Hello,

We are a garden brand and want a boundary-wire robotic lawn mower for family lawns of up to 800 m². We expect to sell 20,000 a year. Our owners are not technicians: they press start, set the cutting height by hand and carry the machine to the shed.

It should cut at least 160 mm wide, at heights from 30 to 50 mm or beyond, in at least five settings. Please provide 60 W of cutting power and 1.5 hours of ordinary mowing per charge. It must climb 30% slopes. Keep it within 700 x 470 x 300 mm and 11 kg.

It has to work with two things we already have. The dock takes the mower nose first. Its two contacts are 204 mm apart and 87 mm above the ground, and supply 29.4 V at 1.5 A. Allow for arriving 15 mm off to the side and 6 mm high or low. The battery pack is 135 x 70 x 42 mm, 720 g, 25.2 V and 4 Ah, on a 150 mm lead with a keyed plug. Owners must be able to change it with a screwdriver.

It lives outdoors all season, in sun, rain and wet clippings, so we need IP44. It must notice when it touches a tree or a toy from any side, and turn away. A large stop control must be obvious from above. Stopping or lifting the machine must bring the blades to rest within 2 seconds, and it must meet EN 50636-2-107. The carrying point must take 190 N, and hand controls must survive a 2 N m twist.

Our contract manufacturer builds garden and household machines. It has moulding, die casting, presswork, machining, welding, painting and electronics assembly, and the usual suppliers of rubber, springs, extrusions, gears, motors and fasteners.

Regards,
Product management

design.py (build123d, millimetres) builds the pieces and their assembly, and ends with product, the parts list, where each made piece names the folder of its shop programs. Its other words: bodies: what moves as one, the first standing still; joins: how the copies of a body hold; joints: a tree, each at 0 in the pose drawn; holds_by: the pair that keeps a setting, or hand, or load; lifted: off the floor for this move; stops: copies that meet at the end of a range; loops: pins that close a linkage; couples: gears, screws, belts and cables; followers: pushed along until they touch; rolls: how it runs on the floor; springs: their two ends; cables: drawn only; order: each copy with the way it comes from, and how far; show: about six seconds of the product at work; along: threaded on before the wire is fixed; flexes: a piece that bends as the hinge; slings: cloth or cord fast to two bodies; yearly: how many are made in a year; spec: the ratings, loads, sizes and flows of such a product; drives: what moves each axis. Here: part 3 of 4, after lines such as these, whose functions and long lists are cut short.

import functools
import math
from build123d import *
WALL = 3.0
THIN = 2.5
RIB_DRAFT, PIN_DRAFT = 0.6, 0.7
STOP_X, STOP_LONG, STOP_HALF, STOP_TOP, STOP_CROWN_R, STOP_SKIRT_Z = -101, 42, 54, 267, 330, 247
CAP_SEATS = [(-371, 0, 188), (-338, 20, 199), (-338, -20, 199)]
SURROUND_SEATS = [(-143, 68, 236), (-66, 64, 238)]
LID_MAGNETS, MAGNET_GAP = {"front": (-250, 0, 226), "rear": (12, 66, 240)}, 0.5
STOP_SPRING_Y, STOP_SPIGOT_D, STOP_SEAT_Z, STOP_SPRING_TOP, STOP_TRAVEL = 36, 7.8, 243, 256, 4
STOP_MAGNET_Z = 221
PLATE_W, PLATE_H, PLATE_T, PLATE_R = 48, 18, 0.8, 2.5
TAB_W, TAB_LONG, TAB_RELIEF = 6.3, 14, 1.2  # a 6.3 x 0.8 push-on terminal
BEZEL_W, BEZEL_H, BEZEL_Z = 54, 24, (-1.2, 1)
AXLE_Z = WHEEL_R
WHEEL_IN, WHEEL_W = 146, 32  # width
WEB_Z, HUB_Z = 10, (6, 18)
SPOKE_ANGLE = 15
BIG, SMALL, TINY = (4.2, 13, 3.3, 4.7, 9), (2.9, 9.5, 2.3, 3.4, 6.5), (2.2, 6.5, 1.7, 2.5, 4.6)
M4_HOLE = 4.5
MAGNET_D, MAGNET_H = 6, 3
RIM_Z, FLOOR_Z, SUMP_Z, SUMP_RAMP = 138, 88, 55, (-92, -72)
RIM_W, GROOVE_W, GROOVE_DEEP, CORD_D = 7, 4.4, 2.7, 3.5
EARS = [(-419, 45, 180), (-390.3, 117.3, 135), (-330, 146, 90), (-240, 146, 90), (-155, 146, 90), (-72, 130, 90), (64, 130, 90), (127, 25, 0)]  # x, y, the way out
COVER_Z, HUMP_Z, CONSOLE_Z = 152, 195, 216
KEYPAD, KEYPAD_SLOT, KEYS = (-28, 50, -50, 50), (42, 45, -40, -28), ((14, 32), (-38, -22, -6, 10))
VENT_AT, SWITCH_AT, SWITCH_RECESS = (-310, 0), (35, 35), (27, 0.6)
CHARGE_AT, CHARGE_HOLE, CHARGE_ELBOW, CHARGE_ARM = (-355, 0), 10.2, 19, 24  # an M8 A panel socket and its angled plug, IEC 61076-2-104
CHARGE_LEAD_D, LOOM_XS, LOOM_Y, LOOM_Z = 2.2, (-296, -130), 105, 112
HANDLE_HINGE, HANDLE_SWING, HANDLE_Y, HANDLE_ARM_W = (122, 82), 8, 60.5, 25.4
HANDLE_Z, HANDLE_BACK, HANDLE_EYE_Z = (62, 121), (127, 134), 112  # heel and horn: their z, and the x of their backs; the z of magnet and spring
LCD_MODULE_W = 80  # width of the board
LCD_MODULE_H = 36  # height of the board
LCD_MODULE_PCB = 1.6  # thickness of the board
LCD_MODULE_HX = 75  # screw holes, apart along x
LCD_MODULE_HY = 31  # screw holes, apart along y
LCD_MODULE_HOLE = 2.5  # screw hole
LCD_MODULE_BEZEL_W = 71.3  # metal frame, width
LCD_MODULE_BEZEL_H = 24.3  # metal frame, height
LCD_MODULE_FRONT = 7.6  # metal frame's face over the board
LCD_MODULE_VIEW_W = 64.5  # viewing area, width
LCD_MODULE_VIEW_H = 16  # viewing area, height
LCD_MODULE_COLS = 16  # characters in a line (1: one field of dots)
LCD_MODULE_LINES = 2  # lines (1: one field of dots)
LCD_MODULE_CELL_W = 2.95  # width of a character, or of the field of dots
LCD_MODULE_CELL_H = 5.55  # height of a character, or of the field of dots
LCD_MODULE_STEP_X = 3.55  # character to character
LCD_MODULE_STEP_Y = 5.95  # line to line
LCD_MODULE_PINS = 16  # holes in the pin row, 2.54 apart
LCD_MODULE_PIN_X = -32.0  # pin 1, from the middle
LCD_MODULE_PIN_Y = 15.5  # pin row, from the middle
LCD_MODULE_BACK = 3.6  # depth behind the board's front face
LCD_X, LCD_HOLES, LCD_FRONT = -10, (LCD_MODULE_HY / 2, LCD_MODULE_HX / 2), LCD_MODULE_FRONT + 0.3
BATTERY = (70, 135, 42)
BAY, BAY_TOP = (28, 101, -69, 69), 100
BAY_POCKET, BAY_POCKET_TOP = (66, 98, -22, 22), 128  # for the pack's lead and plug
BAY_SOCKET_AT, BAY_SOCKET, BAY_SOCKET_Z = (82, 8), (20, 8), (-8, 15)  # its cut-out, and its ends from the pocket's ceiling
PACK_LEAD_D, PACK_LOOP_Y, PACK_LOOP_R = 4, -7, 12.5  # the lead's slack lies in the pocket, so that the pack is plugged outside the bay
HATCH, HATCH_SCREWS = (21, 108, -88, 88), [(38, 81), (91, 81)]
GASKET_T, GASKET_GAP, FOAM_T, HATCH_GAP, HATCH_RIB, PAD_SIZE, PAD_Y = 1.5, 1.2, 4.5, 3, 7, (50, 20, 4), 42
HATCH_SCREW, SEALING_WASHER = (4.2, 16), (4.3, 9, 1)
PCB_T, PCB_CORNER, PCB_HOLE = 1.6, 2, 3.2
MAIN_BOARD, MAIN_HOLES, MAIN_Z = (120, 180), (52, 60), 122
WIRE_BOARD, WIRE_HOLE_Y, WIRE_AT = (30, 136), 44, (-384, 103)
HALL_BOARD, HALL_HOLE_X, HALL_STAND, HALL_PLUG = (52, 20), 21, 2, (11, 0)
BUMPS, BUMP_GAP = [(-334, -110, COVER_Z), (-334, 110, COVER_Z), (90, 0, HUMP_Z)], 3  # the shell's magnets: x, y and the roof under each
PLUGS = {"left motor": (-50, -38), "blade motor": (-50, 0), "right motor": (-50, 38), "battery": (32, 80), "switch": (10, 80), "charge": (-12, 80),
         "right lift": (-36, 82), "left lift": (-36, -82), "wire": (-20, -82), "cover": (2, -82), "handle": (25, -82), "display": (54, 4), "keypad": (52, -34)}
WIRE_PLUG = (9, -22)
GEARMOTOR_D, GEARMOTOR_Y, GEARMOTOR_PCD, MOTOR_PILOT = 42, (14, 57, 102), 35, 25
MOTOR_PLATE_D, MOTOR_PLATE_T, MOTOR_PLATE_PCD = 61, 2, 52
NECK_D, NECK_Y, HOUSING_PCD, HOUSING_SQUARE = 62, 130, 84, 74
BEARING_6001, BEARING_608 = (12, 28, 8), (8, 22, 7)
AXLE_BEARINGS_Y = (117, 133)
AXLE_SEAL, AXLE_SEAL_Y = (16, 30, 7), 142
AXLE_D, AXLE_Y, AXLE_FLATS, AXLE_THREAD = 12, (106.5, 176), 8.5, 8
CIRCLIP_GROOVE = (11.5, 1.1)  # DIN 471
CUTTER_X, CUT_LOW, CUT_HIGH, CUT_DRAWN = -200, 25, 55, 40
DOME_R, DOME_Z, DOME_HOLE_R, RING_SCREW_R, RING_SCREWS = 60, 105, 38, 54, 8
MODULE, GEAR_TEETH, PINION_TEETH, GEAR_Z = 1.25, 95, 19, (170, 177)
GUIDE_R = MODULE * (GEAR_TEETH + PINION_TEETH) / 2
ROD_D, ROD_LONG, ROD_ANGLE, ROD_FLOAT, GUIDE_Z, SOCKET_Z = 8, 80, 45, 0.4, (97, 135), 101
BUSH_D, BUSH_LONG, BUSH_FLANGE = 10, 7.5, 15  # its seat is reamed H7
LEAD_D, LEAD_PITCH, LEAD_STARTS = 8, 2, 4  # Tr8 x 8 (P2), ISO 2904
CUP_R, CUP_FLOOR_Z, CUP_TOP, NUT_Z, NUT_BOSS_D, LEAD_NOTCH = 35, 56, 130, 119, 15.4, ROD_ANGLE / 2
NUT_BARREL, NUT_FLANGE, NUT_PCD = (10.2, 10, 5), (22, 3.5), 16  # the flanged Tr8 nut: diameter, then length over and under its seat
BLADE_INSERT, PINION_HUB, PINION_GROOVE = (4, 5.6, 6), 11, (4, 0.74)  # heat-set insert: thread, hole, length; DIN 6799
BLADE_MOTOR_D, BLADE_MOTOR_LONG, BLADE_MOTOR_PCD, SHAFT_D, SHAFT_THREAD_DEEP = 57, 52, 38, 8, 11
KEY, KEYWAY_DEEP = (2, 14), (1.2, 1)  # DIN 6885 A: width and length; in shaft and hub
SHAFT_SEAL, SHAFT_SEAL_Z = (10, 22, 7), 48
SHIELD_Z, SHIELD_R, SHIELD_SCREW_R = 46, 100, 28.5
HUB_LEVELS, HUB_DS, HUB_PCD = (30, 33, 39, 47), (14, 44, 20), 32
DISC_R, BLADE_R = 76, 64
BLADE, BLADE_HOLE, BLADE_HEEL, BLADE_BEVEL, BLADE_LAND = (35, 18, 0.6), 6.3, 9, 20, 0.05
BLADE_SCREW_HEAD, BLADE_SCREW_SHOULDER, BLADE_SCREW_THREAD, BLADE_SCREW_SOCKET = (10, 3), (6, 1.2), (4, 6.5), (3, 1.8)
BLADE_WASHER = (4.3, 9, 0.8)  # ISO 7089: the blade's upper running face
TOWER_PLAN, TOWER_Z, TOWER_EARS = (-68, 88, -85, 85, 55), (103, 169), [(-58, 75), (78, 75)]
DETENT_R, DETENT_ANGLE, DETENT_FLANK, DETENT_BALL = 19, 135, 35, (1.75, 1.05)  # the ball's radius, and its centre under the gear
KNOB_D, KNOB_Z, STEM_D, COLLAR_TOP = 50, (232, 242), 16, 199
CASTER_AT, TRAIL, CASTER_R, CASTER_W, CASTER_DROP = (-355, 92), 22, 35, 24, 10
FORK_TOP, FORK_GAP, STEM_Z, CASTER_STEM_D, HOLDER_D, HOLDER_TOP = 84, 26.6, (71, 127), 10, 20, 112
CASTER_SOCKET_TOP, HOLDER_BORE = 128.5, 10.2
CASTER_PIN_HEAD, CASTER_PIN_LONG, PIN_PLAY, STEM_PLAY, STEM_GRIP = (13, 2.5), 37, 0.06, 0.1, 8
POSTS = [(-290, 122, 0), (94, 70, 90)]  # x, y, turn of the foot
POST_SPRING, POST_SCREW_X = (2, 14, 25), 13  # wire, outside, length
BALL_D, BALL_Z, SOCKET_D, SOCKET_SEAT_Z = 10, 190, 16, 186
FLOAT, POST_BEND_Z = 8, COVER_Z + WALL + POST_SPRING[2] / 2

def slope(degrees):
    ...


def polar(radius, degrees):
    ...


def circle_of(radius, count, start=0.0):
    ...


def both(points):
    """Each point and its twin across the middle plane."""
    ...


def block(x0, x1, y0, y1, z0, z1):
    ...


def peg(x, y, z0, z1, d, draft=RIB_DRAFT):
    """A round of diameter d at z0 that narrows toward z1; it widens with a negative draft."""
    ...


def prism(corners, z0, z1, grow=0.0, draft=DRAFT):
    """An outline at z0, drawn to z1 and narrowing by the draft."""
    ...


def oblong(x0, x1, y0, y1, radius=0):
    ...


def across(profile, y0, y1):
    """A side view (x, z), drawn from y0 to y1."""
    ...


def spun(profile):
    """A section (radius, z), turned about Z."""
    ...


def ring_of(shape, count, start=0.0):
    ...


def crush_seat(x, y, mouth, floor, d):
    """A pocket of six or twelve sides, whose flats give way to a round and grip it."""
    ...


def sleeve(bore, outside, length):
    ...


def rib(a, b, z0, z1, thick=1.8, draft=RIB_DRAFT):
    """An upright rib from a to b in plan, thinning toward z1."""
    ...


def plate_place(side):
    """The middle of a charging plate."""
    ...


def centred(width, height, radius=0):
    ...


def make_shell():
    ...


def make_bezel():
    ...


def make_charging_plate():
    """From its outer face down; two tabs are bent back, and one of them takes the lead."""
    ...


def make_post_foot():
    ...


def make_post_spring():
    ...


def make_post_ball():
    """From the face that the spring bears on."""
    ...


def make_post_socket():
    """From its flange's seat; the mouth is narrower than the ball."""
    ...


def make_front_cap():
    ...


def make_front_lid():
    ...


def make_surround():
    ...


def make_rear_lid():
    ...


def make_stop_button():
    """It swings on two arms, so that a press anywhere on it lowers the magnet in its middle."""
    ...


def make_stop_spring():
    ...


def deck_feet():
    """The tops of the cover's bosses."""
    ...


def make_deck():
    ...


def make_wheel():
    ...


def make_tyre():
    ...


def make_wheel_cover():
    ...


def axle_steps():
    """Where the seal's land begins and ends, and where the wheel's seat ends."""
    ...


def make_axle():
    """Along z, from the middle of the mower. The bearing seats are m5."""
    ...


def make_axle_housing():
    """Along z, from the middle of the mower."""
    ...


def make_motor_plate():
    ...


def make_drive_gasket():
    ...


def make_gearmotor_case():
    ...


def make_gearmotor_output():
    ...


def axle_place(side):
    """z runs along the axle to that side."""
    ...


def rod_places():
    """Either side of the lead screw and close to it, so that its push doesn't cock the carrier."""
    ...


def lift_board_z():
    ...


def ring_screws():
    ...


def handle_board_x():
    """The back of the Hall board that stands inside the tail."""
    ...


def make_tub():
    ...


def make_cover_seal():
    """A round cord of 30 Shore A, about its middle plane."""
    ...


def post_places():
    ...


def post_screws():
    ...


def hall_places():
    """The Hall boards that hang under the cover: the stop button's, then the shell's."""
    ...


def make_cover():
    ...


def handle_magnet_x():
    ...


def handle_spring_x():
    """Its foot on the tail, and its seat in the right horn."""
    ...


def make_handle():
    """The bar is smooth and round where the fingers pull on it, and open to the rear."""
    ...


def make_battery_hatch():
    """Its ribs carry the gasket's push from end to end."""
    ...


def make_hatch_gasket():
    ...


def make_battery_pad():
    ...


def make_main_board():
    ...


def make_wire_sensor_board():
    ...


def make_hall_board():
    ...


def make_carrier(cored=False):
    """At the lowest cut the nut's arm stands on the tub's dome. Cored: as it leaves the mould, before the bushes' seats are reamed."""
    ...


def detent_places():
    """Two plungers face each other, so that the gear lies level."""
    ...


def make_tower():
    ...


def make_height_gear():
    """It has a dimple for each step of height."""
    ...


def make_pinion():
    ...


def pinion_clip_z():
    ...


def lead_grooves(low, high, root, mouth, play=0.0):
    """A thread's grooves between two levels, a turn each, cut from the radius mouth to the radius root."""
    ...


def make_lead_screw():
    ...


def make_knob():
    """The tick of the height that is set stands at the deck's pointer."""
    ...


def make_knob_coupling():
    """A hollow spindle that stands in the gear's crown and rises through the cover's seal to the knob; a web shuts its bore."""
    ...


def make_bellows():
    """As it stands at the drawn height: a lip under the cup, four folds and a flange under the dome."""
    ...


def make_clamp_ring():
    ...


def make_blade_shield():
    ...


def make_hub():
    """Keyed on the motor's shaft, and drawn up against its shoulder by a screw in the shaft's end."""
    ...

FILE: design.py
def make_blade_disc():
    low, high = HUB_LEVELS[:2]
    seat = CUT_LOW + BLADE_SCREW_SHOULDER[1] + BLADE_WASHER[2]
    with BuildPart() as disc:
        add(spun([(HUB_DS[0] / 2 + 0.1, low), (DISC_R - 1, low), (DISC_R, low + 1), (DISC_R + 0.1, high + 3), (DISC_R - 2.2, high + 3), (DISC_R - 2.4, high), (HUB_DS[0] / 2 + 0.1, high)]))
        add(ring_of(peg(BLADE_R, 0, low + 1, seat, 11), 3) + ring_of(peg(BLADE_R, 0, low + 1, high + 3, 11), 3) + ring_of(rib((HUB_DS[1] / 2 + 3, 0), (DISC_R - 1, 0), high - 1, high + 3), 6))
        add(ring_of(peg(BLADE_R, 0, seat, high + 1, BLADE_INSERT[1], 0), 3), mode=Mode.SUBTRACT)
        with PolarLocations(HUB_PCD / 2, 3, 60):
            Hole(M4_HOLE / 2, 100)
    return disc.part


def make_blade():
    """From its pivot; both long edges are ground."""
    length, width, thick = BLADE
    bevel = (thick - BLADE_LAND) / slope(BLADE_BEVEL)
    with BuildPart() as blade:
        with BuildSketch(Plane.YZ.offset(-BLADE_HEEL)):
            Polygon((-width / 2, 0), (width / 2, 0), (width / 2, BLADE_LAND), (width / 2 - bevel, thick), (bevel - width / 2, thick), (-width / 2, BLADE_LAND), align=None)
        extrude(amount=length)
        Hole(BLADE_HOLE / 2)
    return blade.part


def make_blade_screw():
    """From the face that the blade lies on, the thread pointing up."""
    (head, high), (shoulder, land), (thread, long) = BLADE_SCREW_HEAD, BLADE_SCREW_SHOULDER, BLADE_SCREW_THREAD
    with BuildPart() as screw:
        add(spun([(0, -high), (head / 2 - 1, -high), (head / 2, 1 - high), (head / 2, 0), (shoulder / 2, 0), (shoulder / 2, land), (thread / 2, land), (thread / 2, land + long), (0, land + long)]))
        with BuildSketch(Plane.XY.offset(-high)):
            RegularPolygon(BLADE_SCREW_SOCKET[0] / 2, 6, major_radius=False)
        extrude(amount=BLADE_SCREW_SOCKET[1], mode=Mode.SUBTRACT)
    return screw.part


def make_blade_motor_stator():
    face = CUP_FLOOR_Z + WALL
    r, top, bore = BLADE_MOTOR_D / 2, face + BLADE_MOTOR_LONG, SHAFT_SEAL[0] / 2 + 0.02
    with BuildPart() as stator:
        add(spun([(bore, face - 2), (MOTOR_PILOT / 2, face - 2), (MOTOR_PILOT / 2, face), (r - 1, face), (r, face + 1), (r, top - 2), (r - 2, top), (0, top), (0, top - 3), (bore, top - 3),
                  (bore, top - 10), (14.5, top - 10), (14.5, face + 10), (bore, face + 10)]))
        add(ring_of(peg(BLADE_MOTOR_PCD / 2, 0, face, face + 7, 4, 0), 4), mode=Mode.SUBTRACT)
    return stator.part


def key_place():
    """The middle of the keyway's floor; z points out of the shaft."""
    return Plane((SHAFT_D / 2 - KEYWAY_DEEP[0], 0, (HUB_LEVELS[0] + 0.5 + HUB_LEVELS[3]) / 2), x_dir=(0, 0, 1), z_dir=(1, 0, 0)).location


def make_key():
    with BuildPart() as key:
        with BuildSketch():
            SlotOverall(KEY[1], KEY[0])
        extrude(amount=KEY[0])
    return key.part


def make_blade_motor_rotor():
    face, end = CUP_FLOOR_Z + WALL, HUB_LEVELS[0] + 0.5
    top, keyway = face + BLADE_MOTOR_LONG, key_place() * make_key()
    with BuildPart() as rotor:
        add([peg(0, 0, end, HUB_LEVELS[3], SHAFT_D - 0.02, 0), peg(0, 0, HUB_LEVELS[3], top - 3.5, SHAFT_SEAL[0], 0), peg(0, 0, face + 10.05, top - 10.05, 28, 0)])
        add([keyway, peg(0, 0, end, end + SHAFT_THREAD_DEEP, 4, 0)], mode=Mode.SUBTRACT)
    return rotor.part


# ---------------------------------------------------------------- casters

def make_caster_holder(cored=False):
    """Of acetal, and the stem's bearing itself: the stem turns in it and falls through it freely. Cored: as it leaves the mould, before the bore is drilled."""
    bore, low = HOLDER_BORE, FORK_TOP
    with BuildPart() as holder:
        add([prism(centred(HOLDER_D + 6, 2 * HALL_HOLE_X + 12, 10), FLOOR_Z, FLOOR_Z - WALL), *(peg(0, 0, FLOOR_Z, z, bore + 5.6) for z in (low, HOLDER_TOP))])
        add([fin & peg(0, 0, FLOOR_Z, HOLDER_TOP - 1, HOLDER_D) for fin in ring_of(rib((0, 0), (HOLDER_D, 0), FLOOR_Z, HOLDER_TOP, 2.2), 8)])
        add([peg(0, 0, low, HOLDER_TOP, bore - 0.2 * cored, PIN_DRAFT * cored), peg(0, 0, low, low + 0.5, bore + 1, 45)], mode=Mode.SUBTRACT)
        with GridLocations(0, 2 * HALL_HOLE_X, 1, 2):
            Hole(BIG[3] / 2, 200)
    return holder.part


def fork_side():
    crown = FORK_TOP - 6
    return [(-13, crown), (-13, crown - 9), (TRAIL - 9, CASTER_R - 5), (TRAIL - 4, CASTER_R - 9), (TRAIL + 4, CASTER_R - 9), (TRAIL + 9.5, CASTER_R - 3), (TRAIL + 4, crown)]


def make_caster_fork():
    side, gap = fork_side(), FORK_GAP / 2
    crown = side[0][1]
    with BuildPart() as fork:
        add(prism(oblong(-12, TRAIL + 12, -gap - 3.2, gap + 3.2), CASTER_R - 10, crown, draft=RIB_DRAFT) & across(side, -30, 30))
        add(prism(oblong(-9, 60, -gap - 0.1, gap + 0.1), CASTER_R - 10, crown - 3.5, draft=RIB_DRAFT), mode=Mode.SUBTRACT)
        add([peg(0, 0, crown - 1, z, 17.6) for z in (FORK_TOP, STEM_Z[0])] + [rib((7, 0), (TRAIL + 2, 0), crown - 1, crown + 2.5, 2.4)])
        add([peg(0, 0, STEM_Z[0], STEM_Z[0] + STEM_GRIP, CASTER_STEM_D - STEM_PLAY - 0.08, 0), peg(0, 0, STEM_Z[0] + STEM_GRIP, FORK_TOP, CASTER_STEM_D - STEM_PLAY, -1.5)], mode=Mode.SUBTRACT)
        with Locations(Plane.XZ * Pos(TRAIL, CASTER_R)):
            Cylinder(BEARING_608[0] / 2 + 0.03, 50, mode=Mode.SUBTRACT)
    return fork.part


def caster_clip_z():
    return HOLDER_TOP + CASTER_DROP


def make_caster_stem():
    (low, high), r, groove = STEM_Z, (CASTER_STEM_D - STEM_PLAY) / 2, caster_clip_z()
    with BuildPart() as stem:
        add(spun([(0, low), (r - 0.5, low), (r, low + 0.5), (r, groove), (4, groove), (4, groove + 1.05), (r, groove + 1.05), (r, high - 0.5), (r - 0.5, high),
                  (MAGNET_D / 2 + 0.05, high), (MAGNET_D / 2 + 0.05, high - MAGNET_H), (0, high - MAGNET_H)]))
    return stem.part


def make_caster_wheel():
    half, seat, width = CASTER_W / 2, BEARING_608[1] / 2, BEARING_608[2]
    side = [(seat - 1.4, 0), (seat - 1.2, half - 1.7), (seat + 0.5, half), (seat + 2.5, half), (seat + 2.7, 1.4), (CASTER_R - 3.8, 1.4),
            (CASTER_R - 3.6, half - 1), (CASTER_R - 1.8, half - 1)]
    with BuildPart() as wheel:
        with BuildSketch(Plane.XZ):
            with BuildLine():
                Polyline([(r, -z) for r, z in side[:0:-1]] + side)
                ThreePointArc(side[-1], (CASTER_R, 0), (side[-1][0], -side[-1][1]))
            make_face()
        revolve(axis=Axis.Z)
        for end in (half - 3, 3 - half):
            add(ring_of(rib((seat + 1.5, 0), (CASTER_R - 2.6, 0), 0, end), 6))
        add([crush_seat(0, 0, way * half, way * (half - width), 2 * seat) for way in (-1, 1)], mode=Mode.SUBTRACT)
    return wheel.part


def caster_pin_groove():
    return FORK_GAP + 6.8


def make_caster_pin():
    """From under its head."""
    (head, high), r, groove = CASTER_PIN_HEAD, (BEARING_608[0] - PIN_PLAY) / 2, caster_pin_groove()
    with BuildPart() as pin:
        add(spun([(0, -high), (head / 2 - 0.5, -high), (head / 2, 0.5 - high), (head / 2, 0), (r, 0), (r, groove), (3.5, groove), (3.5, groove + 0.95), (r, groove + 0.95),
                  (r, CASTER_PIN_LONG - 0.5), (r - 0.5, CASTER_PIN_LONG), (0, CASTER_PIN_LONG)]))
    return pin.part


# ---------------------------------------------------------------- bought parts, to their standards

def turned_part(profile):
    with BuildPart() as part:
        add(spun(profile))
    return part.part


def make_tapping_screw(screw):
    d, length = screw[:2]
    return turned_part([(0, -length), (0.1 * d, -length), (d / 2, 0.8 * d - length), (d / 2, 0), (0.95 * d, 0), (0.95 * d, 0.48 * d), (0.62 * d, 0.83 * d), (0, 0.83 * d)])


def make_pan_screw(length):
    """ISO 7045 M4."""
    return turned_part([(0, -length), (1.55, -length), (2, 0.5 - length), (2, 0), (4, 0), (4, 1.4), (2.45, 3.1), (0, 3.1)])


def make_insert():
    """A brass insert, set hot. Its knurl, 6.3 across, is sunk in the plastic and not drawn"""
    d, hole, length = BLADE_INSERT
    return turned_part([(d / 2, 0), (hole / 2, 0), (hole / 2, -length), (d / 2, -length)])


def make_lead_nut():
    """From its flange's seat."""
    (barrel, over, below), (flange, thick) = NUT_BARREL, NUT_FLANGE
    with BuildPart() as nut:
        add([peg(0, 0, -below, over, barrel, 0), peg(0, 0, -thick, 0, flange, 0)])
        Hole((LEAD_D - LEAD_PITCH) / 2)
        add(lead_grooves(-below - 1, over + 1, LEAD_D / 2 + 0.25, (LEAD_D - LEAD_PITCH) / 2 - 0.2, 0.12), mode=Mode.SUBTRACT)
        with PolarLocations(NUT_PCD / 2, 4):
            Hole(1.75)
    return nut.part


def make_lock_nut():
    """ISO 7040 M8."""
    with BuildPart() as nut:
        with BuildSketch():
            RegularPolygon(6.5, 6, major_radius=False)
        extrude(amount=6.8)
        add(spun([(0, 0), (6.5, 0), (7.6, 0.85), (7.6, 5.95), (6.5, 6.8), (0, 6.8)]), mode=Mode.INTERSECT)
        add(spun([(0, 6.8), (6.1, 6.8), (5.2, 9.2), (0, 9.2)]))
        Hole(4)
    return nut.part


def make_clip(groove, outside, thick, mouth):
    """A circlip or E-clip in its groove, open toward -x."""
    with BuildPart() as clip:
        with BuildSketch():
            Circle(outside / 2)
            Circle(groove / 2, mode=Mode.SUBTRACT)
            Rectangle(outside, mouth, align=(Align.MAX, Align.CENTER), mode=Mode.SUBTRACT)
        extrude(amount=thick)
    return clip.part


def race(size):
    return size[0] / 2 + 0.16 * (size[1] - size[0])


def make_inner_ring(size):
    bore, r, width = size[0] / 2, race(size), size[2]
    return turned_part([(bore + 0.3, 0), (r, 0), (r, width), (bore + 0.3, width), (bore, width - 0.3), (bore, 0.3)])


def make_outer_ring(size):
    """With its balls and seals."""
    r, seal, width = size[1] / 2, race(size) + 0.03, size[2]
    return turned_part([(seal, 0.4), (r - 2, 0.4), (r - 2, 0), (r - 0.3, 0), (r, 0.3), (r, width - 0.3), (r - 0.3, width), (r - 2, width), (r - 2, width - 0.4), (seal, width - 0.4)])


def make_shaft_seal(size):
    lip, r, width = size[0] / 2, size[1] / 2, size[2]
    return turned_part([(lip + 1, 0), (r, 0), (r, width - 0.5), (r - 0.5, width), (r - 1.5, width), (r - 1.5, 1.5), (lip + 2.4, 1.5), (lip + 2.4, width - 1), (lip + 0.8, width - 1),
                        (lip, width - 2), (lip, width - 2.4), (lip + 1, 2.5)])


def make_flanged_bush():
    """As it is when pressed in: 0.03 over its seat, and 0.05 over the rod."""
    bore, r, end = ROD_D / 2 + 0.025, BUSH_D / 2 + 0.015, 1 - BUSH_LONG
    return turned_part([(bore, end), (r - 0.4, end), (r, end + 0.8), (r, 0), (BUSH_FLANGE / 2, 0), (BUSH_FLANGE / 2, 1), (bore, 1)])


def make_guide_rod():
    r = ROD_D / 2
    return turned_part([(0, 0), (r - 0.8, 0), (r, 0.8), (r, ROD_LONG - 0.8), (r - 0.8, ROD_LONG), (0, ROD_LONG)])


def make_magnet():
    r = MAGNET_D / 2
    return turned_part([(0, 0), (r - 0.15, 0), (r, 0.2), (r, MAGNET_H - 0.2), (r - 0.15, MAGNET_H), (0, MAGNET_H)])


def make_o_ring():
    with BuildPart() as ring:
        Torus(STEM_D / 2 + 1, 1)
    return ring.part


def make_plunger_body():
    return turned_part([(0, -7), (3, -7), (3, 0), (1.72, 0), (1.72, -0.2), (1.8, -0.3), (1.8, -5), (0, -5)])


def make_plunger_ball():
    with BuildPart() as ball:
        Sphere(DETENT_BALL[0])
    return ball.part


def make_charge_socket():
    """From its flange's seat; the plug comes from +z. Its contacts are not drawn"""
    return turned_part([(0, -10), (3, -10), (3, -7), (5, -7), (5, -2), (6.5, -2), (6.5, 0), (5, 0), (5, 7.6), (4.6, 8), (4, 8), (4, 1), (0, 1)])


def make_socket_nut():
    """M10 x 0.75."""
    with BuildPart() as nut:
        with BuildSketch():
            RegularPolygon(6, 6, major_radius=False)
            Circle(5, mode=Mode.SUBTRACT)
        extrude(amount=2.5)
    return nut.part


def make_charge_plug():
    """From the end of its threaded ring; the leads leave toward -x."""
    with BuildPart() as body:
        add(spun([(0, 0), (3.6, 0), (4, 0.4), (4, 6.5), (5, 6.5), (5, 11), (6.25, 11), (6.25, CHARGE_ELBOW + 5), (5, CHARGE_ELBOW + 6.25), (0, CHARGE_ELBOW + 6.25)]))
        add(Solid.make_cylinder(5.5, CHARGE_ARM, Plane((0, 0, CHARGE_ELBOW), z_dir=(-1, 0, 0))))
    return body.part

def make_battery_socket():
    """From the face that its flange bears on; two arms snap over the pocket's ceiling, and the pack's plug comes from below."""
    (long, wide), (low, high), panel = BAY_SOCKET, BAY_SOCKET_Z, WALL * 0.8
    end = long / 2 - 0.05
    arm = [(end - 3, high - 1), (end - 3, high - 2.5), (end - 1.3, high - 2.5), (end - 1, 0.5), (end, 0.5), (end, panel), (end + 0.6, panel), (end + 0.6, panel + 0.6), (end - 0.3, high - 1)]
    with BuildPart() as socket:
        add([prism(centred(long - 4.6, wide - 0.1), low, high, draft=0), prism(centred(long + 3, wide + 2), -1.5, 0, draft=0), *ring_of(across(arm, -2.5, 2.5), 2)])
        with Locations((0, 0, low)):
            Box(13, 5, 16, mode=Mode.SUBTRACT)
    return socket.part


def make_vent():
    """Its slit shank snaps into the cover."""
    with BuildPart() as vent:
        add(spun([(4.8, 3), (0, 3), (0, 5.5), (7, 5.5), (8.5, 4), (8.5, 0), (6, 0), (6, -WALL), (6.4, -WALL), (6.4, -WALL - 0.6), (5.5, -10), (4.8, -10)]))
        add(ring_of(block(0, 8, -1, 1, -10, -0.5), 4), mode=Mode.SUBTRACT)
    return vent.part


def make_main_switch():
    """A round rocker switch with two snap arms, for a 20 hole; the panel's face is z = 0."""
    panel = SWITCH_RECESS[1] - WALL
    arm = [(7, -14), (9.3, -14), (10.45, panel - 0.6), (10.45, panel), (9.6, panel), (9.6, -1), (8.7, -1), (8.5, -12), (7, -12)]
    with BuildPart() as switch:
        add(spun([(0, -14), (9.4, -14), (9.9, -13), (9.9, 0), (11.5, 0), (11.5, 1.2), (10.5, 2), (8.3, 2), (7, 4), (0, 4.4)]))
        add(ring_of(block(7.5, 12, -3, 3, -14, -0.5), 2), mode=Mode.SUBTRACT)
        add(ring_of(across(arm, -2, 2), 2))
        with Locations((0, -3.5, -18), (0, 3.5, -18)):
            Box(4.8, 0.8, 8)
    return switch.part


def make_battery():
    with BuildPart() as pack:
        Box(*BATTERY, align=(Align.CENTER, Align.CENTER, Align.MIN))
        fillet(pack.edges().filter_by(Axis.Y), 8)
    return pack.part


def make_lcd_module_board():
    with BuildPart() as board:
        with Locations((0, 0, -LCD_MODULE_PCB / 2)):
            Box(LCD_MODULE_W, LCD_MODULE_H, LCD_MODULE_PCB)
        with GridLocations(LCD_MODULE_HX, LCD_MODULE_HY, 2, 2):
            Hole(LCD_MODULE_HOLE / 2)
        with Locations(*[(LCD_MODULE_PIN_X + 2.54 * i, LCD_MODULE_PIN_Y, 0) for i in range(LCD_MODULE_PINS)]):
            Hole(0.5)
    return board.part


def make_lcd_module_bezel():
    with BuildPart() as bezel:
        with Locations((0, 0, LCD_MODULE_FRONT / 2)):
            Box(LCD_MODULE_BEZEL_W, LCD_MODULE_BEZEL_H, LCD_MODULE_FRONT)
        with Locations((0, 0, LCD_MODULE_FRONT / 2 - 0.25)):
            Box(LCD_MODULE_BEZEL_W - 1, LCD_MODULE_BEZEL_H - 1, LCD_MODULE_FRONT - 0.5, mode=Mode.SUBTRACT)
        with Locations((0, 0, LCD_MODULE_FRONT)):
            Box(LCD_MODULE_VIEW_W, LCD_MODULE_VIEW_H, 2, mode=Mode.SUBTRACT)
    return bezel.part


def make_lcd_module_screen():
    with BuildPart() as screen:
        with Locations((0, 0, LCD_MODULE_FRONT / 2 - 0.25)):
            Box(LCD_MODULE_BEZEL_W - 1, LCD_MODULE_BEZEL_H - 1, LCD_MODULE_FRONT - 0.5)  # the glass and the light guide behind it
        with Locations((0, 0, LCD_MODULE_FRONT - 0.5)):
            with GridLocations(LCD_MODULE_STEP_X, LCD_MODULE_STEP_Y, LCD_MODULE_COLS, LCD_MODULE_LINES):
                Box(LCD_MODULE_CELL_W, LCD_MODULE_CELL_H, 0.5)
    return screen.part


def make_lcd_module_chips():
    with BuildPart() as chips:
        with Locations((-LCD_MODULE_W / 5, -2, -(LCD_MODULE_PCB + LCD_MODULE_BACK) / 2), (LCD_MODULE_W / 5, -2, -(LCD_MODULE_PCB + LCD_MODULE_BACK) / 2)):
            Cylinder(8, LCD_MODULE_BACK - LCD_MODULE_PCB)  # bare chips under drops of epoxy
        fillet(chips.edges().group_by(Axis.Z)[0], 1.5)
    return chips.part


def make_keypad():
    with BuildPart() as keypad:
        add(prism(oblong(*KEYPAD, 4), 0, 0.8, draft=0))
        add([peg(x, y, 0.8, 1.4, 12, 50) for x in KEYS[0] for y in KEYS[1]])
        add(prism(oblong(SWITCH_AT[0] - 14, 70, SWITCH_AT[1] - 14, 70, 10), 0, 0.8, draft=0), mode=Mode.SUBTRACT)
    return keypad.part


# ---------------------------------------------------------------- assembly

def downward(x, y, z):
    return Location((x, y, z))


def upward(x, y, z):
    return Location((x, y, z), (180, 0, 0))


SIDES = (-1, 1)
LIFT = CUT_DRAWN - CUT_LOW
BAY_X = (BAY[0] + BAY[1]) / 2
CHARGE_PLUG_Z = FLOOR_Z + WALL - 1.5

if __name__ == "__main__":
    big, small, tiny = map(make_tapping_screw, (BIG, SMALL, TINY))
    short_m4, magnet, hall_board = make_pan_screw(8), make_magnet(), make_hall_board()
    here, tower_at, cutter = Location(), Pos(CUTTER_X, 0), Pos(CUTTER_X, 0, LIFT)
    drives = [axle_place(side) for side in SIDES]
    spokes = [axle_place(side) * Rot(0, 0, -side * SPOKE_ANGLE) for side in SIDES]
    wheels = [place * Pos(0, 0, WHEEL_IN) for place in spokes]
    casters = [Pos(x, y) for x, y in both([CASTER_AT])]
    rollers = [place * Pos(TRAIL, 0, CASTER_R) * Rot(-90, 0, 0) for place in casters]
    lift_boards = [Location((x, y, lift_board_z()), -math.copysign(90, y)) for x, y in both([CASTER_AT])]
    screwed_boards = lift_boards + hall_places()
    handle_pins = [Plane((HANDLE_HINGE[0], side * HANDLE_Y, HANDLE_HINGE[1]), x_dir=(0, 0, -1), z_dir=(0, -side, 0)).location for side in SIDES]
    aft = lambda x, y: Plane((x, y, HANDLE_EYE_Z), x_dir=(0, 1, 0), z_dir=(1, 0, 0)).location
    pin, pin_clip, stop_spring, m4 = make_caster_pin(), make_clip(7, 14, 0.9, 5.8), make_stop_spring(), make_pan_screw(10)
    blades = [cutter * Rot(0, 0, 120 * k) * Pos(BLADE_R, 0, CUT_LOW) for k in range(3)]
    display = Location((LCD_X, 0, CONSOLE_Z - WALL - LCD_FRONT), 90)
    face, hub_end, spring_top = GEARMOTOR_Y[2], WHEEL_IN + HUB_Z[1], WALL + POST_SPRING[2]
    roller_bearings = (-CASTER_W / 2, CASTER_W / 2 - BEARING_608[2])
    motor_seats = [cutter * upward(*at, CUP_FLOOR_Z) for at in circle_of(BLADE_MOTOR_PCD / 2, 4)]
    on_washer, large_washer = Pos(0, 0, SEALING_WASHER[2]), sleeve(4.3, 12, 1)
    copies = lambda places, piece: [place * piece for place in places]

    assembly = Compound(children=[
        here * make_tub(),  # Tub-1
        here * make_cover(),  # Chassis cover-1
        Pos(0, 0, RIM_Z - GROOVE_DEEP + CORD_D / 2) * make_cover_seal(),  # Cover seal-1
        *copies([downward(x, y, RIM_Z + WALL) for x, y, _ in both(EARS)], big),  # Cover screw
        here * make_handle(),  # Handle-1
        *copies([place * Pos(0, 0, -caster_pin_groove() / 2) for place in handle_pins], pin),  # Handle pin
        *copies([place * Pos(0, 0, caster_pin_groove() / 2) for place in handle_pins], pin_clip),  # Handle clip
        aft(handle_spring_x()[0], HANDLE_Y) * stop_spring,  # Handle spring-1
        aft(handle_magnet_x(), -HANDLE_Y) * magnet,  # Handle magnet-1
        Pos(*SWITCH_AT, CONSOLE_Z - SWITCH_RECESS[1]) * make_main_switch(),  # Main switch-1
        upward(*CHARGE_AT, FLOOR_Z + WALL) * make_charge_socket(),  # Charge socket-1
        upward(*CHARGE_AT, FLOOR_Z) * make_socket_nut(),  # Socket nut-1
        upward(*CHARGE_AT, CHARGE_PLUG_Z) * make_charge_plug(),  # Charge plug-1
        Pos(*VENT_AT, COVER_Z) * make_vent(),  # Vent-1

        Pos(BAY_X, 0, SUMP_Z) * make_battery(),  # Battery-1
        *copies([Pos(BAY_X, side * PAD_Y, BAY_TOP - FOAM_T) for side in SIDES], make_battery_pad()),  # Battery pad
        Pos(*BAY_SOCKET_AT, BAY_POCKET_TOP) * make_battery_socket(),  # Battery socket-1
        here * make_battery_hatch(),  # Battery hatch-1
        Pos(BAY_X, 0, SUMP_Z - HATCH_GAP) * make_hatch_gasket(),  # Hatch gasket-1
        *copies([upward(x, y, SUMP_Z - HATCH_GAP - WALL) for x, y in both(HATCH_SCREWS)], make_tapping_screw(HATCH_SCREW)),  # Hatch screw

        Pos(0, 0, MAIN_Z) * make_main_board(),  # Main board-1
        Pos(WIRE_AT[0], 0, WIRE_AT[1]) * make_wire_sensor_board(),  # Wire sensor board-1
        *copies([*screwed_boards, aft(handle_board_x(), -HANDLE_Y) * upward(0, 0, 0)], hall_board),  # Hall board
        *copies([downward(side * MAIN_HOLES[0], y, MAIN_Z + PCB_T) for side in SIDES for y in (-MAIN_HOLES[1], MAIN_HOLES[1])], small),  # Board screw
        *copies([downward(WIRE_AT[0], side * WIRE_HOLE_Y, WIRE_AT[1] + PCB_T) for side in SIDES], small),  # Board screw
        *copies([place * Pos(side * HALL_HOLE_X, 0, PCB_T) for place in screwed_boards for side in SIDES], small),  # Board screw
        display * make_lcd_module_board(),  # Display board-1
        display * make_lcd_module_bezel(),  # Display bezel-1
        display * make_lcd_module_screen(),  # Display screen-1
        display * make_lcd_module_chips(),  # Display chips-1
        *copies([upward(LCD_X + a * LCD_HOLES[0], b * LCD_HOLES[1], CONSOLE_Z - WALL - LCD_FRONT - PCB_T) for a in SIDES for b in SIDES], tiny),  # Display screw
        Pos(0, 0, CONSOLE_Z) * make_keypad(),  # Keypad-1

        *copies(drives, make_axle_housing()),  # Axle housing
        *copies([place * Pos(0, 0, NECK_Y + GASKET_GAP - GASKET_T) for place in drives], make_drive_gasket()),  # Drive gasket
        *copies([place * downward(*at, NECK_Y + GASKET_GAP + WALL) for place in drives for at in circle_of(HOUSING_PCD / 2, 4, 45)], big),  # Housing screw
        *copies([place * Pos(0, 0, y) for place in drives for y in AXLE_BEARINGS_Y], make_outer_ring(BEARING_6001)),  # Axle bearing outer
        *copies([place * Pos(0, 0, y) for place in drives for y in AXLE_BEARINGS_Y], make_inner_ring(BEARING_6001)),  # Axle bearing inner
        *copies([place * upward(0, 0, AXLE_SEAL_Y + AXLE_SEAL[2]) for place in drives], make_shaft_seal(AXLE_SEAL)),  # Axle seal
        *copies(spokes, make_axle()),  # Axle
        *copies([place * Pos(0, 0, AXLE_BEARINGS_Y[0] - 1.05) for place in drives], make_clip(CIRCLIP_GROOVE[0], 15.4, 1, 3.3)),  # Axle circlip
        *copies([place * Pos(0, 0, face) for place in drives], make_motor_plate()),  # Motor plate
        *copies(drives, make_gearmotor_case()),  # Gearmotor case
        *copies(spokes, make_gearmotor_output()),  # Gearmotor output
        *copies([place * downward(*at, face + MOTOR_PLATE_T) for place in drives for at in circle_of(GEARMOTOR_PCD / 2, 4, 45)], short_m4),  # Gearmotor screw
        *copies([place * upward(*at, face) for place in drives for at in circle_of(MOTOR_PLATE_PCD / 2, 4)], small),  # Plate screw
        *copies(wheels, make_wheel()),  # Wheel
        *copies(wheels, make_tyre()),  # Tyre
        *copies(wheels, make_wheel_cover()),  # Wheel cover
        *copies([place * Pos(0, 0, hub_end) for place in spokes], sleeve(8.4, 16, 1.6)),  # Wheel washer
        *copies([place * Pos(0, 0, hub_end + 1.6) for place in spokes], make_lock_nut()),  # Wheel nut

        tower_at * make_tower(),  # Tower-1
        *copies([tower_at * downward(x, y, TOWER_Z[0] + WALL) for x, y in both(TOWER_EARS)], big),  # Tower screw
        *copies([tower_at * Pos(x, y, FLOOR_Z + WALL) for x, y in rod_places()], make_guide_rod()),  # Guide rod
        tower_at * Pos(GUIDE_R, 0) * make_lead_screw(),  # Lead screw-1
        tower_at * Pos(GUIDE_R, 0) * make_pinion(),  # Pinion-1
        tower_at * Pos(GUIDE_R, 0, pinion_clip_z()) * Rot(0, 0, 180) * make_clip(PINION_GROOVE[0], 9, 0.7, 3.3),  # Pinion clip-1
        tower_at * make_height_gear(),  # Height gear-1
        tower_at * Pos(0, 0, GEAR_Z[1] + 0.1) * large_washer,  # Gear washer-1
        tower_at * downward(0, 0, GEAR_Z[1] + 1.1) * big,  # Gear screw-1
        *copies([tower_at * Pos(x, y, GEAR_Z[0] - 0.3) for x, y in detent_places()], make_plunger_body()),  # Detent body
        *copies([tower_at * Pos(x, y, GEAR_Z[0] - DETENT_BALL[1]) for x, y in detent_places()], make_plunger_ball()),  # Detent ball
        tower_at * make_knob(),  # Height knob-1
        tower_at * make_knob_coupling(),  # Knob coupling-1
        tower_at * downward(0, 0, KNOB_Z[1]) * small,  # Knob screw-1
        tower_at * Pos(0, 0, COLLAR_TOP - 1.3) * make_o_ring(),  # Knob seal-1

        cutter * make_carrier(),  # Motor carrier-1
        *copies([cutter * end(x, y, z) for x, y in rod_places() for end, z in ((downward, GUIDE_Z[1] - 1), (upward, GUIDE_Z[0] + 1))], make_flanged_bush()),  # Guide bush
        cutter * Pos(GUIDE_R, 0, NUT_Z) * make_lead_nut(),  # Lead nut-1
        *copies([cutter * upward(GUIDE_R, side * NUT_PCD / 2, NUT_Z - NUT_FLANGE[1]) for side in SIDES], small),  # Nut screw
        cutter * make_blade_motor_stator(),  # Blade motor stator-1
        cutter * make_blade_motor_rotor(),  # Blade motor rotor-1
        *copies(motor_seats, sleeve(*SEALING_WASHER)),  # Motor washer
        *copies([place * on_washer for place in motor_seats], m4),  # Blade motor screw
        cutter * Pos(0, 0, SHAFT_SEAL_Z) * make_shaft_seal(SHAFT_SEAL),  # Cutter seal-1
        tower_at * make_bellows(),  # Bellows-1
        tower_at * make_clamp_ring(),  # Clamp ring-1
        *copies([tower_at * upward(*at, DOME_Z - GASKET_GAP - THIN) for at in ring_screws()], big),  # Ring screw
        cutter * make_blade_shield(),  # Blade shield-1
        *copies([cutter * upward(*at, SHIELD_Z - THIN) for at in circle_of(SHIELD_SCREW_R, 4, 45)], big),  # Shield screw
        cutter * make_hub(),  # Disc hub-1
        cutter * key_place() * make_key(),  # Hub key-1
        cutter * upward(0, 0, HUB_LEVELS[0]) * large_washer,  # Hub washer-1
        cutter * upward(0, 0, HUB_LEVELS[0] - 1) * m4,  # Hub screw-1
        cutter * make_blade_disc(),  # Blade disc-1
        *copies([cutter * upward(*at, HUB_LEVELS[0]) for at in circle_of(HUB_PCD / 2, 3, 60)], short_m4),  # Disc screw
        *copies([place * upward(0, 0, BLADE_SCREW_SHOULDER[1] + BLADE_WASHER[2]) for place in blades], make_insert()),  # Blade insert
        *copies([place * Pos(0, 0, BLADE_SCREW_SHOULDER[1]) for place in blades], sleeve(*BLADE_WASHER)),  # Blade washer
        *copies(blades, make_blade()),  # Blade
        *copies(blades, make_blade_screw()),  # Blade screw

        *copies(casters, make_caster_holder()),  # Caster holder
        *copies([place * upward(0, side * HALL_HOLE_X, FLOOR_Z - WALL) for place in casters for side in SIDES], big),  # Holder screw
        *copies(casters, make_caster_fork()),  # Caster fork
        *copies(casters, make_caster_stem()),  # Caster stem
        *copies([place * Pos(0, 0, caster_clip_z()) for place in casters], make_clip(8, 16, 1, 6.5)),  # Stem clip
        *copies([place * Pos(0, 0, STEM_Z[1] - MAGNET_H) for place in casters], magnet),  # Lift magnet
        *copies(rollers, make_caster_wheel()),  # Caster wheel
        *copies([place * Pos(0, 0, z) for place in rollers for z in roller_bearings], make_outer_ring(BEARING_608)),  # Caster bearing outer
        *copies([place * Pos(0, 0, z) for place in rollers for z in roller_bearings], make_inner_ring(BEARING_608)),  # Caster bearing inner
        *copies([place * Pos(0, 0, z) for place in rollers for z in (-CASTER_W / 2 - 1, CASTER_W / 2)], sleeve(8.05, 14, 1)),  # Caster shim
        *copies([place * Pos(0, 0, -caster_pin_groove() / 2) for place in rollers], pin),  # Caster pin
        *copies([place * Pos(0, 0, caster_pin_groove() / 2) for place in rollers], pin_clip),  # Pin clip

        here * make_deck(),  # Deck-1
        *copies([downward(x, y, z + THIN) for x, y, z in deck_feet()], big),  # Deck screw
        here * make_front_cap(),  # Front cap-1
        here * make_surround(),  # Button surround-1
        *copies([upward(x, y, z - THIN) for x, y, z in (*CAP_SEATS, *both(SURROUND_SEATS))], small),  # Trim screw
        here * make_front_lid(),  # Front lid-1
        here * make_rear_lid(),  # Rear lid-1
        *copies([Pos(x, y, z + MAGNET_GAP / 2) for x, y, z in LID_MAGNETS.values()], magnet),  # Lid magnet
        *copies([Pos(x, y, z - MAGNET_GAP / 2 - MAGNET_H) for x, y, z in LID_MAGNETS.values()], magnet),  # Deck magnet
        here * make_stop_button(),  # Stop button-1
        *copies([Pos(STOP_X, side * STOP_SPRING_Y, STOP_SEAT_Z) for side in SIDES], stop_spring),  # Stop spring
        Pos(STOP_X, 0, STOP_MAGNET_Z) * magnet,  # Stop magnet-1

        *copies(post_places(), make_post_foot()),  # Post foot
        *copies([downward(spot.X, spot.Y, COVER_Z + WALL) for spot in post_screws()], big),  # Foot screw
        *copies([place * Pos(0, 0, WALL) for place in post_places()], make_post_spring()),  # Post spring
        *copies([place * Pos(0, 0, spring_top) for place in post_places()], make_post_ball()),  # Post ball
        *copies([Pos(x, y, SOCKET_SEAT_Z) for x, y, _ in both(POSTS)], make_post_socket()),  # Post socket
        here * make_shell(),  # Shell-1
        *copies([Pos(x, y, z + BUMP_GAP) for x, y, z in BUMPS], magnet),  # Bump magnet
        *copies([plate_place(side) for side in SIDES], make_bezel()),  # Bezel
        *copies([plate_place(side) * Pos(0, 0, BEZEL_Z[1] + 0.2) for side in SIDES], make_charging_plate()),  # Charging plate
    ])


# ---------------------------------------------------------------- the product

def made(name, material, finish, **more):
    return {name: {"folder": name.lower().replace(" ", "_"), "material": material, "finish": finish, **more}}


def bought(names, what, material=None, finish=None, grams=None, **more):
    more |= {key: value for key, value in (("material", material), ("finish", finish), ("grams", grams)) if value}
    return {name: {"bought": what, **more} for name in names.split(", ")}


def tapped(spots, z0, z1):
    return [{"male": False, "d": 4, "pitch": 0.7, "from": [x, y, z0], "to": [x, y, z1]} for x, y in spots]


def thread(d, pitch, z0, z1, male=True):
    return [{"male": male, "d": d, "pitch": pitch, "from": [0, 0, z0], "to": [0, 0, z1]}]


def some(name, first, last=None):
    """Copies first to last, or the first so many."""
    return [f"{name}-{k}" for k in (range(first, last + 1) if last else range(1, first + 1))]


def nth(names, k):
    return [f"{name}-{k}" for name in names.split(", ")]


def pair(name, k):
    """The two copies that belong to side k."""
    return some(name, 2 * k - 1, 2 * k)


def put(what, way=None, travel=40, **more):
    return {"put": [what] if isinstance(what, str) else what, **({"from": list(way), "travel": travel} if way else {}), **more}


def group(name, *steps):
    return {"group": name, "steps": list(steps)}


UP, DOWN, AFT = (0, 0, 1), (0, 0, -1), (1, 0, 0)
HANDS = ((1, "left", -1), (2, "right", 1))
GREY, GREEN, LIGHT, BLACK, DARK = "#4a4a4d plastic", "#62b432 plastic", "#d2d5d2 plastic", "#1b1c1f plastic", "#2c2c2e plastic"
GEARMOTOR = "brushless planetary gear motor 42 mm, 24 V 20 W, 120:1, 35 rpm, 2.5 N m, Hall encoder, 8 mm shaft with two flats"
BLADE_MOTOR = "brushless motor 57 mm, 24 V 60 W, 3000 rpm, 0.2 N m, Hall encoder, winding thermistor, 8 mm shaft end with shoulder, keyway and M4 centre"
CHARGE_SOCKET = "M8 panel socket with potted flying leads and nut, A-coded, IP67, 60 V, 3 A"
DISPLAY = "character or graphic LCD module 1602, 16 x 2, 80 x 36, 5 V"
LEAN = math.degrees(math.asin(FLOAT / (BALL_Z - POST_BEND_Z)))
AXLE_BEARING, CASTER_BEARING = "ball bearing 6001-2RS, 12 x 28 x 8", "ball bearing 608-2RS, 8 x 22 x 7, stainless"
LIDS_OPEN = {name: [0, 0, 90] for name in ("Front lid-1", "Rear lid-1", *some("Lid magnet", 2))}
PLUNGER = "smooth ball plunger 6 x 7, stainless, 7 to 14 N"


def drive_steps(k, hand, side):
    """No press goes through the balls: the outer bearing is pushed onto the axle by its inner ring and into the housing by its outer one, the inner bearing by both at once."""
    out, back, four = (0, side, 0), (0, -side, 0), (4 * k - 3, 4 * k)
    rings = "Axle bearing outer, Axle bearing inner"
    return [group(f"{hand} motor", put(nth("Gearmotor case, Gearmotor output", k)), put(f"Motor plate-{k}", out), put(some("Gearmotor screw", *four), out)),
            group(f"{hand} axle", put(f"Axle-{k}"), put(nth(rings, 2 * k), back)),
            group(f"{hand} drive", put(f"Axle housing-{k}"), put(f"@{hand} axle", out, 70), put(nth(rings, 2 * k - 1), back), put(f"Axle circlip-{k}", back),
                  put(f"Axle seal-{k}", out), put(f"Drive gasket-{k}", back), put(f"@{hand} motor", back), put(some("Plate screw", *four), back, 100)),
            put(f"@{hand} drive", out, 130), put(some("Housing screw", *four), out)]


def caster_steps(k, hand, _):
    rings, left, right = "Caster bearing outer, Caster bearing inner", (0, -1, 0), (0, 1, 0)
    return [group(f"{hand} roller", put(f"Caster wheel-{k}"), put(nth(rings, 2 * k - 1), left), put(nth(rings, 2 * k), right), put(f"Caster shim-{2 * k - 1}", left), put(f"Caster shim-{2 * k}", right)),
            group(f"{hand} caster", put(f"Caster fork-{k}"), put(f"Caster stem-{k}", UP), put(f"Lift magnet-{k}", UP), put(f"@{hand} roller", DOWN, 60), put(f"Caster pin-{k}", left, 45),
                  put(f"Pin clip-{k}", AFT, 20), put(f"Caster holder-{k}", UP, 50), put(f"Stem clip-{k}", AFT, 20)),
            put(f"@{hand} caster", DOWN, 60), put(pair("Holder screw", k), DOWN, 12)]


def wheel_steps(k, hand, side):
    out = (0, side, 0)
    wheel = group(f"{hand} wheel", put(f"Wheel-{k}"), put(f"Tyre-{k}", in_place="poured"))  # the tyre is injected over the wheel
    return [wheel, put(f"@{hand} wheel", out), *(put(name, out) for name in nth("Wheel washer, Wheel nut, Wheel cover", k))]


def plate_steps(k, _, side):
    """The bezel snaps in while it can still bow; the plate then locks it."""
    return [put(name, plate_place(side).z_axis.direction, 20) for name in nth("Bezel, Charging plate", k)]


def lead(d, finish, *points, body="chassis"):
    """A cable through points (x, y, z, direction), each on the chassis unless it names its body."""
    return {"d": d, "finish": finish, "through": [[p[4] if len(p) > 4 else body, list(p[:3]), list(p[3])] for p in points]}


def plug(name):
    return (*PLUGS[name], MAIN_Z + PCB_T, DOWN)


def coil(x, y, z, r, start, quarters, rise):
    """A loop of slack, anticlockwise from the angle start; clockwise with negative quarters."""
    turn = math.copysign(90, quarters)
    return [(x + polar(r, start + turn * k)[0], y + polar(r, start + turn * k)[1], z + rise * k, (*polar(1, start + turn * (k + 1)), 0)) for k in range(abs(quarters) + 1)]


def loom(side, z):
    """Through the two forks of one side."""
    return [(x, side * LOOM_Y, LOOM_Z + z, AFT) for x in LOOM_XS]


def charge_leads(side, finish):
    """From a plate's tab to the plug under the nose, and from its socket to the board."""
    tab = (plate_place(side) * Pos(0, (PLATE_H - PLATE_T) / 2, 3 - TAB_LONG)).position
    x, y, z = CHARGE_AT[0], side * CHARGE_LEAD_D * 0.55, CHARGE_PLUG_Z - CHARGE_ELBOW
    return [lead(CHARGE_LEAD_D, finish, (*tab, AFT, "shell"), (-429, side * 84, 90, (0, -side, -0.5), "shell"), (-428, side * 40, 76, (0.2, -side, -0.2)), (-404, side * 4, z, (1, -side * 0.3, 0)),
                 (x - CHARGE_ARM, y, z, AFT)),
            lead(CHARGE_LEAD_D, finish, (x, y, FLOOR_Z + WALL + 10, UP), (-346, 24, 118 - 1.3 * side, (0.4, 1, 0)), (-322, 84, 116 - 1.3 * side, (1, 1.5, 0)),
                 *loom(1, 2.6 - 1.3 * side), (-40, 98, 141 - 1.5 * side, AFT), (PLUGS["charge"][0] - 1.25 * side, *plug("charge")[1:]))]


def pack_lead():
    """From the pack's top, round a loop in the pocket, up into the socket."""
    (x, y), top, mouth = BAY_SOCKET_AT, SUMP_Z + BATTERY[2], BAY_POCKET_TOP + BAY_SOCKET_Z[0]
    return lead(PACK_LEAD_D, "black plastic", (x - PACK_LOOP_R, PACK_LOOP_Y - PACK_LOOP_R, top, (1, 0, 0.3)), *coil(x, PACK_LOOP_Y, top + PACK_LEAD_D / 2, PACK_LOOP_R, -90, 5, 1.1),
                (x + 6, y - 3, mouth - 12, (-1, 0.6, 0.7)), *((x, y, mouth + deep, UP) for deep in (0, 8)))


def cover_lead(k, *way):
    """From one of the cover's Hall boards to the plug that the four share."""
    start = (hall_places()[k] * Pos(*HALL_PLUG, PCB_T)).position
    return lead(3, "black plastic", (*start, DOWN), *way, (PLUGS["cover"][0] + (-1.5, -7.5, -4.5, 4.5)[k], *plug("cover")[1:]))


def cables():
    lift_z, slot = lift_board_z() + PCB_T, Vector(*polar(1, LEAD_NOTCH))
    from_cup = lambda r, z, way: (CUTTER_X + slot.X * r, slot.Y * r, z + LIFT, way, "carrier")
    motor_top, tail_y = CUP_FLOOR_Z + WALL + BLADE_MOTOR_LONG, sum(KEYPAD_SLOT[2:]) / 2
    socket_high = BAY_POCKET_TOP + BAY_SOCKET_Z[1]
    return [
        *(lead(5, "black rubber", (0.5 - GEARMOTOR_D / 2, side * 19, AXLE_Z, (-1, 0, 0)), (-55, side * 28, 99, (-1, side * 0.4, 0.3)), (-86, side * 42, 138, UP), (-68, side * 40, 156, AFT),
               (*PLUGS[f"{hand} motor"], 138, DOWN), plug(f"{hand} motor")) for _, hand, side in HANDS),
        lead(5, "black rubber", from_cup(2, motor_top, UP), from_cup(19, motor_top + 16, slot), from_cup(40, motor_top + 16, slot), (-126, 33, 139, (1, 0.2, 0)), (-102, 31, 144, (1, -0.6, 0.5)),
             (-86, 12, 160, (1, -1, 0.5)), (-64, 1, 160, (1, -0.1, -0.7)), plug("blade motor")),
        pack_lead(),
        lead(4, "black plastic", (*BAY_SOCKET_AT, socket_high, UP), (66, 16, 164, (-1, 0.8, 0)), (42, 58, 158, (-0.4, 1, -0.3)), plug("battery")),
        *(lead(2.4, "red plastic", (SWITCH_AT[0], SWITCH_AT[1] + side * 3.5, CONSOLE_Z - SWITCH_RECESS[1] - 22, DOWN), *coil(8, 44, 178 - 1.5 * side, 16, -90, -5, -2),
               (PLUGS["switch"][0] - 2 * side, *plug("switch")[1:])) for side in SIDES),
        *charge_leads(-1, "red plastic"), *charge_leads(1, "black plastic"),
        *(lead(3, "black plastic", (CASTER_AT[0], side * (CASTER_AT[1] - HALL_PLUG[0]), lift_z, UP), (-343, side * 84, 145, (1, side * 0.4, 0)), *loom(side, 16),
               (-52, side * 86, 142, (1, -side * 0.3, 0)), plug(f"{hand} lift")) for _, hand, side in HANDS),
        lead(3, "black plastic", (WIRE_AT[0] + WIRE_PLUG[0], WIRE_PLUG[1], WIRE_AT[1] + PCB_T, UP), (-360, -32, 124, (1, -1, 0)), (-322, -84, 115, (1, -1.5, 0)), *loom(-1, 1.7),
             (-62, -98, 136, (1, 0, 0.3)), (-33, -90, 144, (1, 0.4, 0)), plug("wire")),
        lead(3, "black plastic", (handle_board_x() - PCB_T, HALL_PLUG[0] - HANDLE_Y, HANDLE_EYE_Z, (-1, 0, 0)), (76, -60, 124, (-1, -0.6, 0.8)), (40, -79, 143, (-1, -0.3, 0)), plug("handle")),
        cover_lead(0, (-88, -24, 184, (1, -0.6, -0.4)), *coil(-54, -50, 180, 16, 90, -5, -1.5), (-14, -76, 158, (1, -0.5, -0.6))),
        cover_lead(1, (-310, -111, 133, AFT), (-262, -100, 141, AFT), (-130, -96, 143, AFT), (-84, -74, 158, (1, 0.6, 0.4)), (-30, -78, 160, (1, -0.2, -0.3))),
        cover_lead(2, (-310, 111, 133, AFT), (-262, 100, 141, AFT), (-130, 96, 143, AFT), (-102, 84, 146, (1, -0.8, 0.4)), (-76, 56, 170, (1, -1, 0.3)), (-30, -10, 168, (0.4, -1, 0)), (-8, -62, 154, (0.3, -1, -0.5))),
        cover_lead(3, (74, -20, 170, (-1, -0.5, 0)), *coil(36, -56, 170, 16, 90, 4, -1.5), (12, -68, 150, (-0.4, -1, -0.8))),
        lead(3, "black plastic", (LCD_X - LCD_MODULE_PIN_Y, -14, CONSOLE_Z - WALL - LCD_FRONT - PCB_T, DOWN), *coil(-4, -14, 184, 16, 90, -4, -1.5), (36, 3, 156, (1, 0, -0.5)), plug("display")),
        lead(1, "grey plastic", (sum(KEYPAD_SLOT[:2]) / 2, tail_y, CONSOLE_Z, DOWN), (30, tail_y, 190, (-1, 0, -0.3)), (-14, tail_y, 160, DOWN), (30, tail_y, 146, AFT), (70, tail_y, 134, DOWN),
             (PLUGS["keypad"][0] + 4, tail_y, MAIN_Z + PCB_T + 1, (-1, 0, 0))),
    ]


product = {
    "name": "Robotic lawn mower",
    "yearly": 20000,
    "pieces": {
        **made("Shell", "PP", GREY), **made("Deck", "ASA", GREEN), **made("Front cap", "ASA", LIGHT), **made("Button surround", "ASA", LIGHT),
        **made("Front lid", "PC", BLACK), **made("Rear lid", "PC", BLACK), **made("Stop button", "ASA", "#e2382e plastic"), **made("Stop spring", "stainless steel 304", "stainless steel"),
        **made("Bezel", "ASA", GREEN), **made("Charging plate", "stainless steel 304", "stainless steel"),
        **made("Post foot", "acetal (POM)", DARK), **made("Post spring", "stainless steel 304", "stainless steel"), **made("Post ball", "acetal (POM)", DARK),
        **made("Post socket", "rubber EPDM", "black rubber"),
        **made("Tub", "ASA", DARK), **made("Chassis cover", "ASA", DARK), **made("Cover seal", "silicone", "#c8c8c0 rubber"), **made("Handle", "PP-GF30", DARK),
        **made("Handle pin", "stainless steel 304", "stainless steel", folder="caster_pin"), **made("Handle spring", "stainless steel 304", "stainless steel", folder="stop_spring"),
        **made("Battery hatch", "PP-GF30", DARK), **made("Hatch gasket", "foam", "black foam"), **made("Battery pad", "foam", "black foam"),
        **made("Main board", "FR4", "green plastic"), **made("Wire sensor board", "FR4", "green plastic"), **made("Hall board", "FR4", "green plastic"),
        **made("Wheel", "PP-GF30", GREEN), **made("Tyre", "TPE", "#323234 rubber"), **made("Wheel cover", "ASA", BLACK), **made("Axle housing", "PA6-GF30", DARK),
        **made("Axle", "alloy steel 42CrMo4", "nickel", threads=thread(AXLE_THREAD, 1.25, axle_steps()[2] + 2, AXLE_Y[1])),
        **made("Motor plate", "galvanised steel DX51D", "zinc steel"), **made("Drive gasket", "rubber EPDM", "black rubber"),
        **made("Tower", "PP-GF30", DARK), **made("Motor carrier", "PBT-GF30", DARK), **made("Height gear", "acetal (POM)", "white plastic"), **made("Pinion", "PA6", DARK),

        **made("Lead screw", "stainless steel 303", "stainless steel"),
        **made("Height knob", "ASA", DARK), **made("Knob coupling", "acetal (POM)", "white plastic"), **made("Bellows", "rubber EPDM", "black rubber"),
        **made("Clamp ring", "PP-GF30", DARK), **made("Blade shield", "PP", DARK), **made("Blade disc", "PA6-GF30", DARK),
        **made("Disc hub", "aluminium 6061-T6", "aluminium", threads=tapped(circle_of(HUB_PCD / 2, 3, 60), *HUB_LEVELS[1:3])),
        **made("Blade", "stainless steel 420", "stainless steel"),
        **made("Blade screw", "stainless steel 304", "stainless steel", threads=thread(4, 0.7, BLADE_SCREW_SHOULDER[1] + 0.7, BLADE_SCREW_SHOULDER[1] + BLADE_SCREW_THREAD[1])),
        **made("Caster holder", "acetal (POM)", DARK), **made("Caster fork", "PA6-GF30", DARK), **made("Caster wheel", "PA6", DARK),
        **made("Caster stem", "stainless steel 304", "stainless steel"), **made("Caster pin", "stainless steel 304", "stainless steel"),

        **bought("Gearmotor case", GEARMOTOR, "mild steel", "zinc steel", 560, threads=tapped(circle_of(GEARMOTOR_PCD / 2, 4, 45), GEARMOTOR_Y[2], GEARMOTOR_Y[2] - 8)),
        **bought("Gearmotor output", GEARMOTOR, "steel C45", "steel", 45),
        **bought("Blade motor stator", BLADE_MOTOR, "mild steel", "blackened steel", 470, threads=tapped(circle_of(BLADE_MOTOR_PCD / 2, 4), CUP_FLOOR_Z + WALL, CUP_FLOOR_Z + WALL + 7)),
        **bought("Blade motor rotor", BLADE_MOTOR, "stainless steel 420", "steel", 170, threads=tapped([(0, 0)], HUB_LEVELS[0] + 0.5, HUB_LEVELS[0] + 0.5 + SHAFT_THREAD_DEEP)),
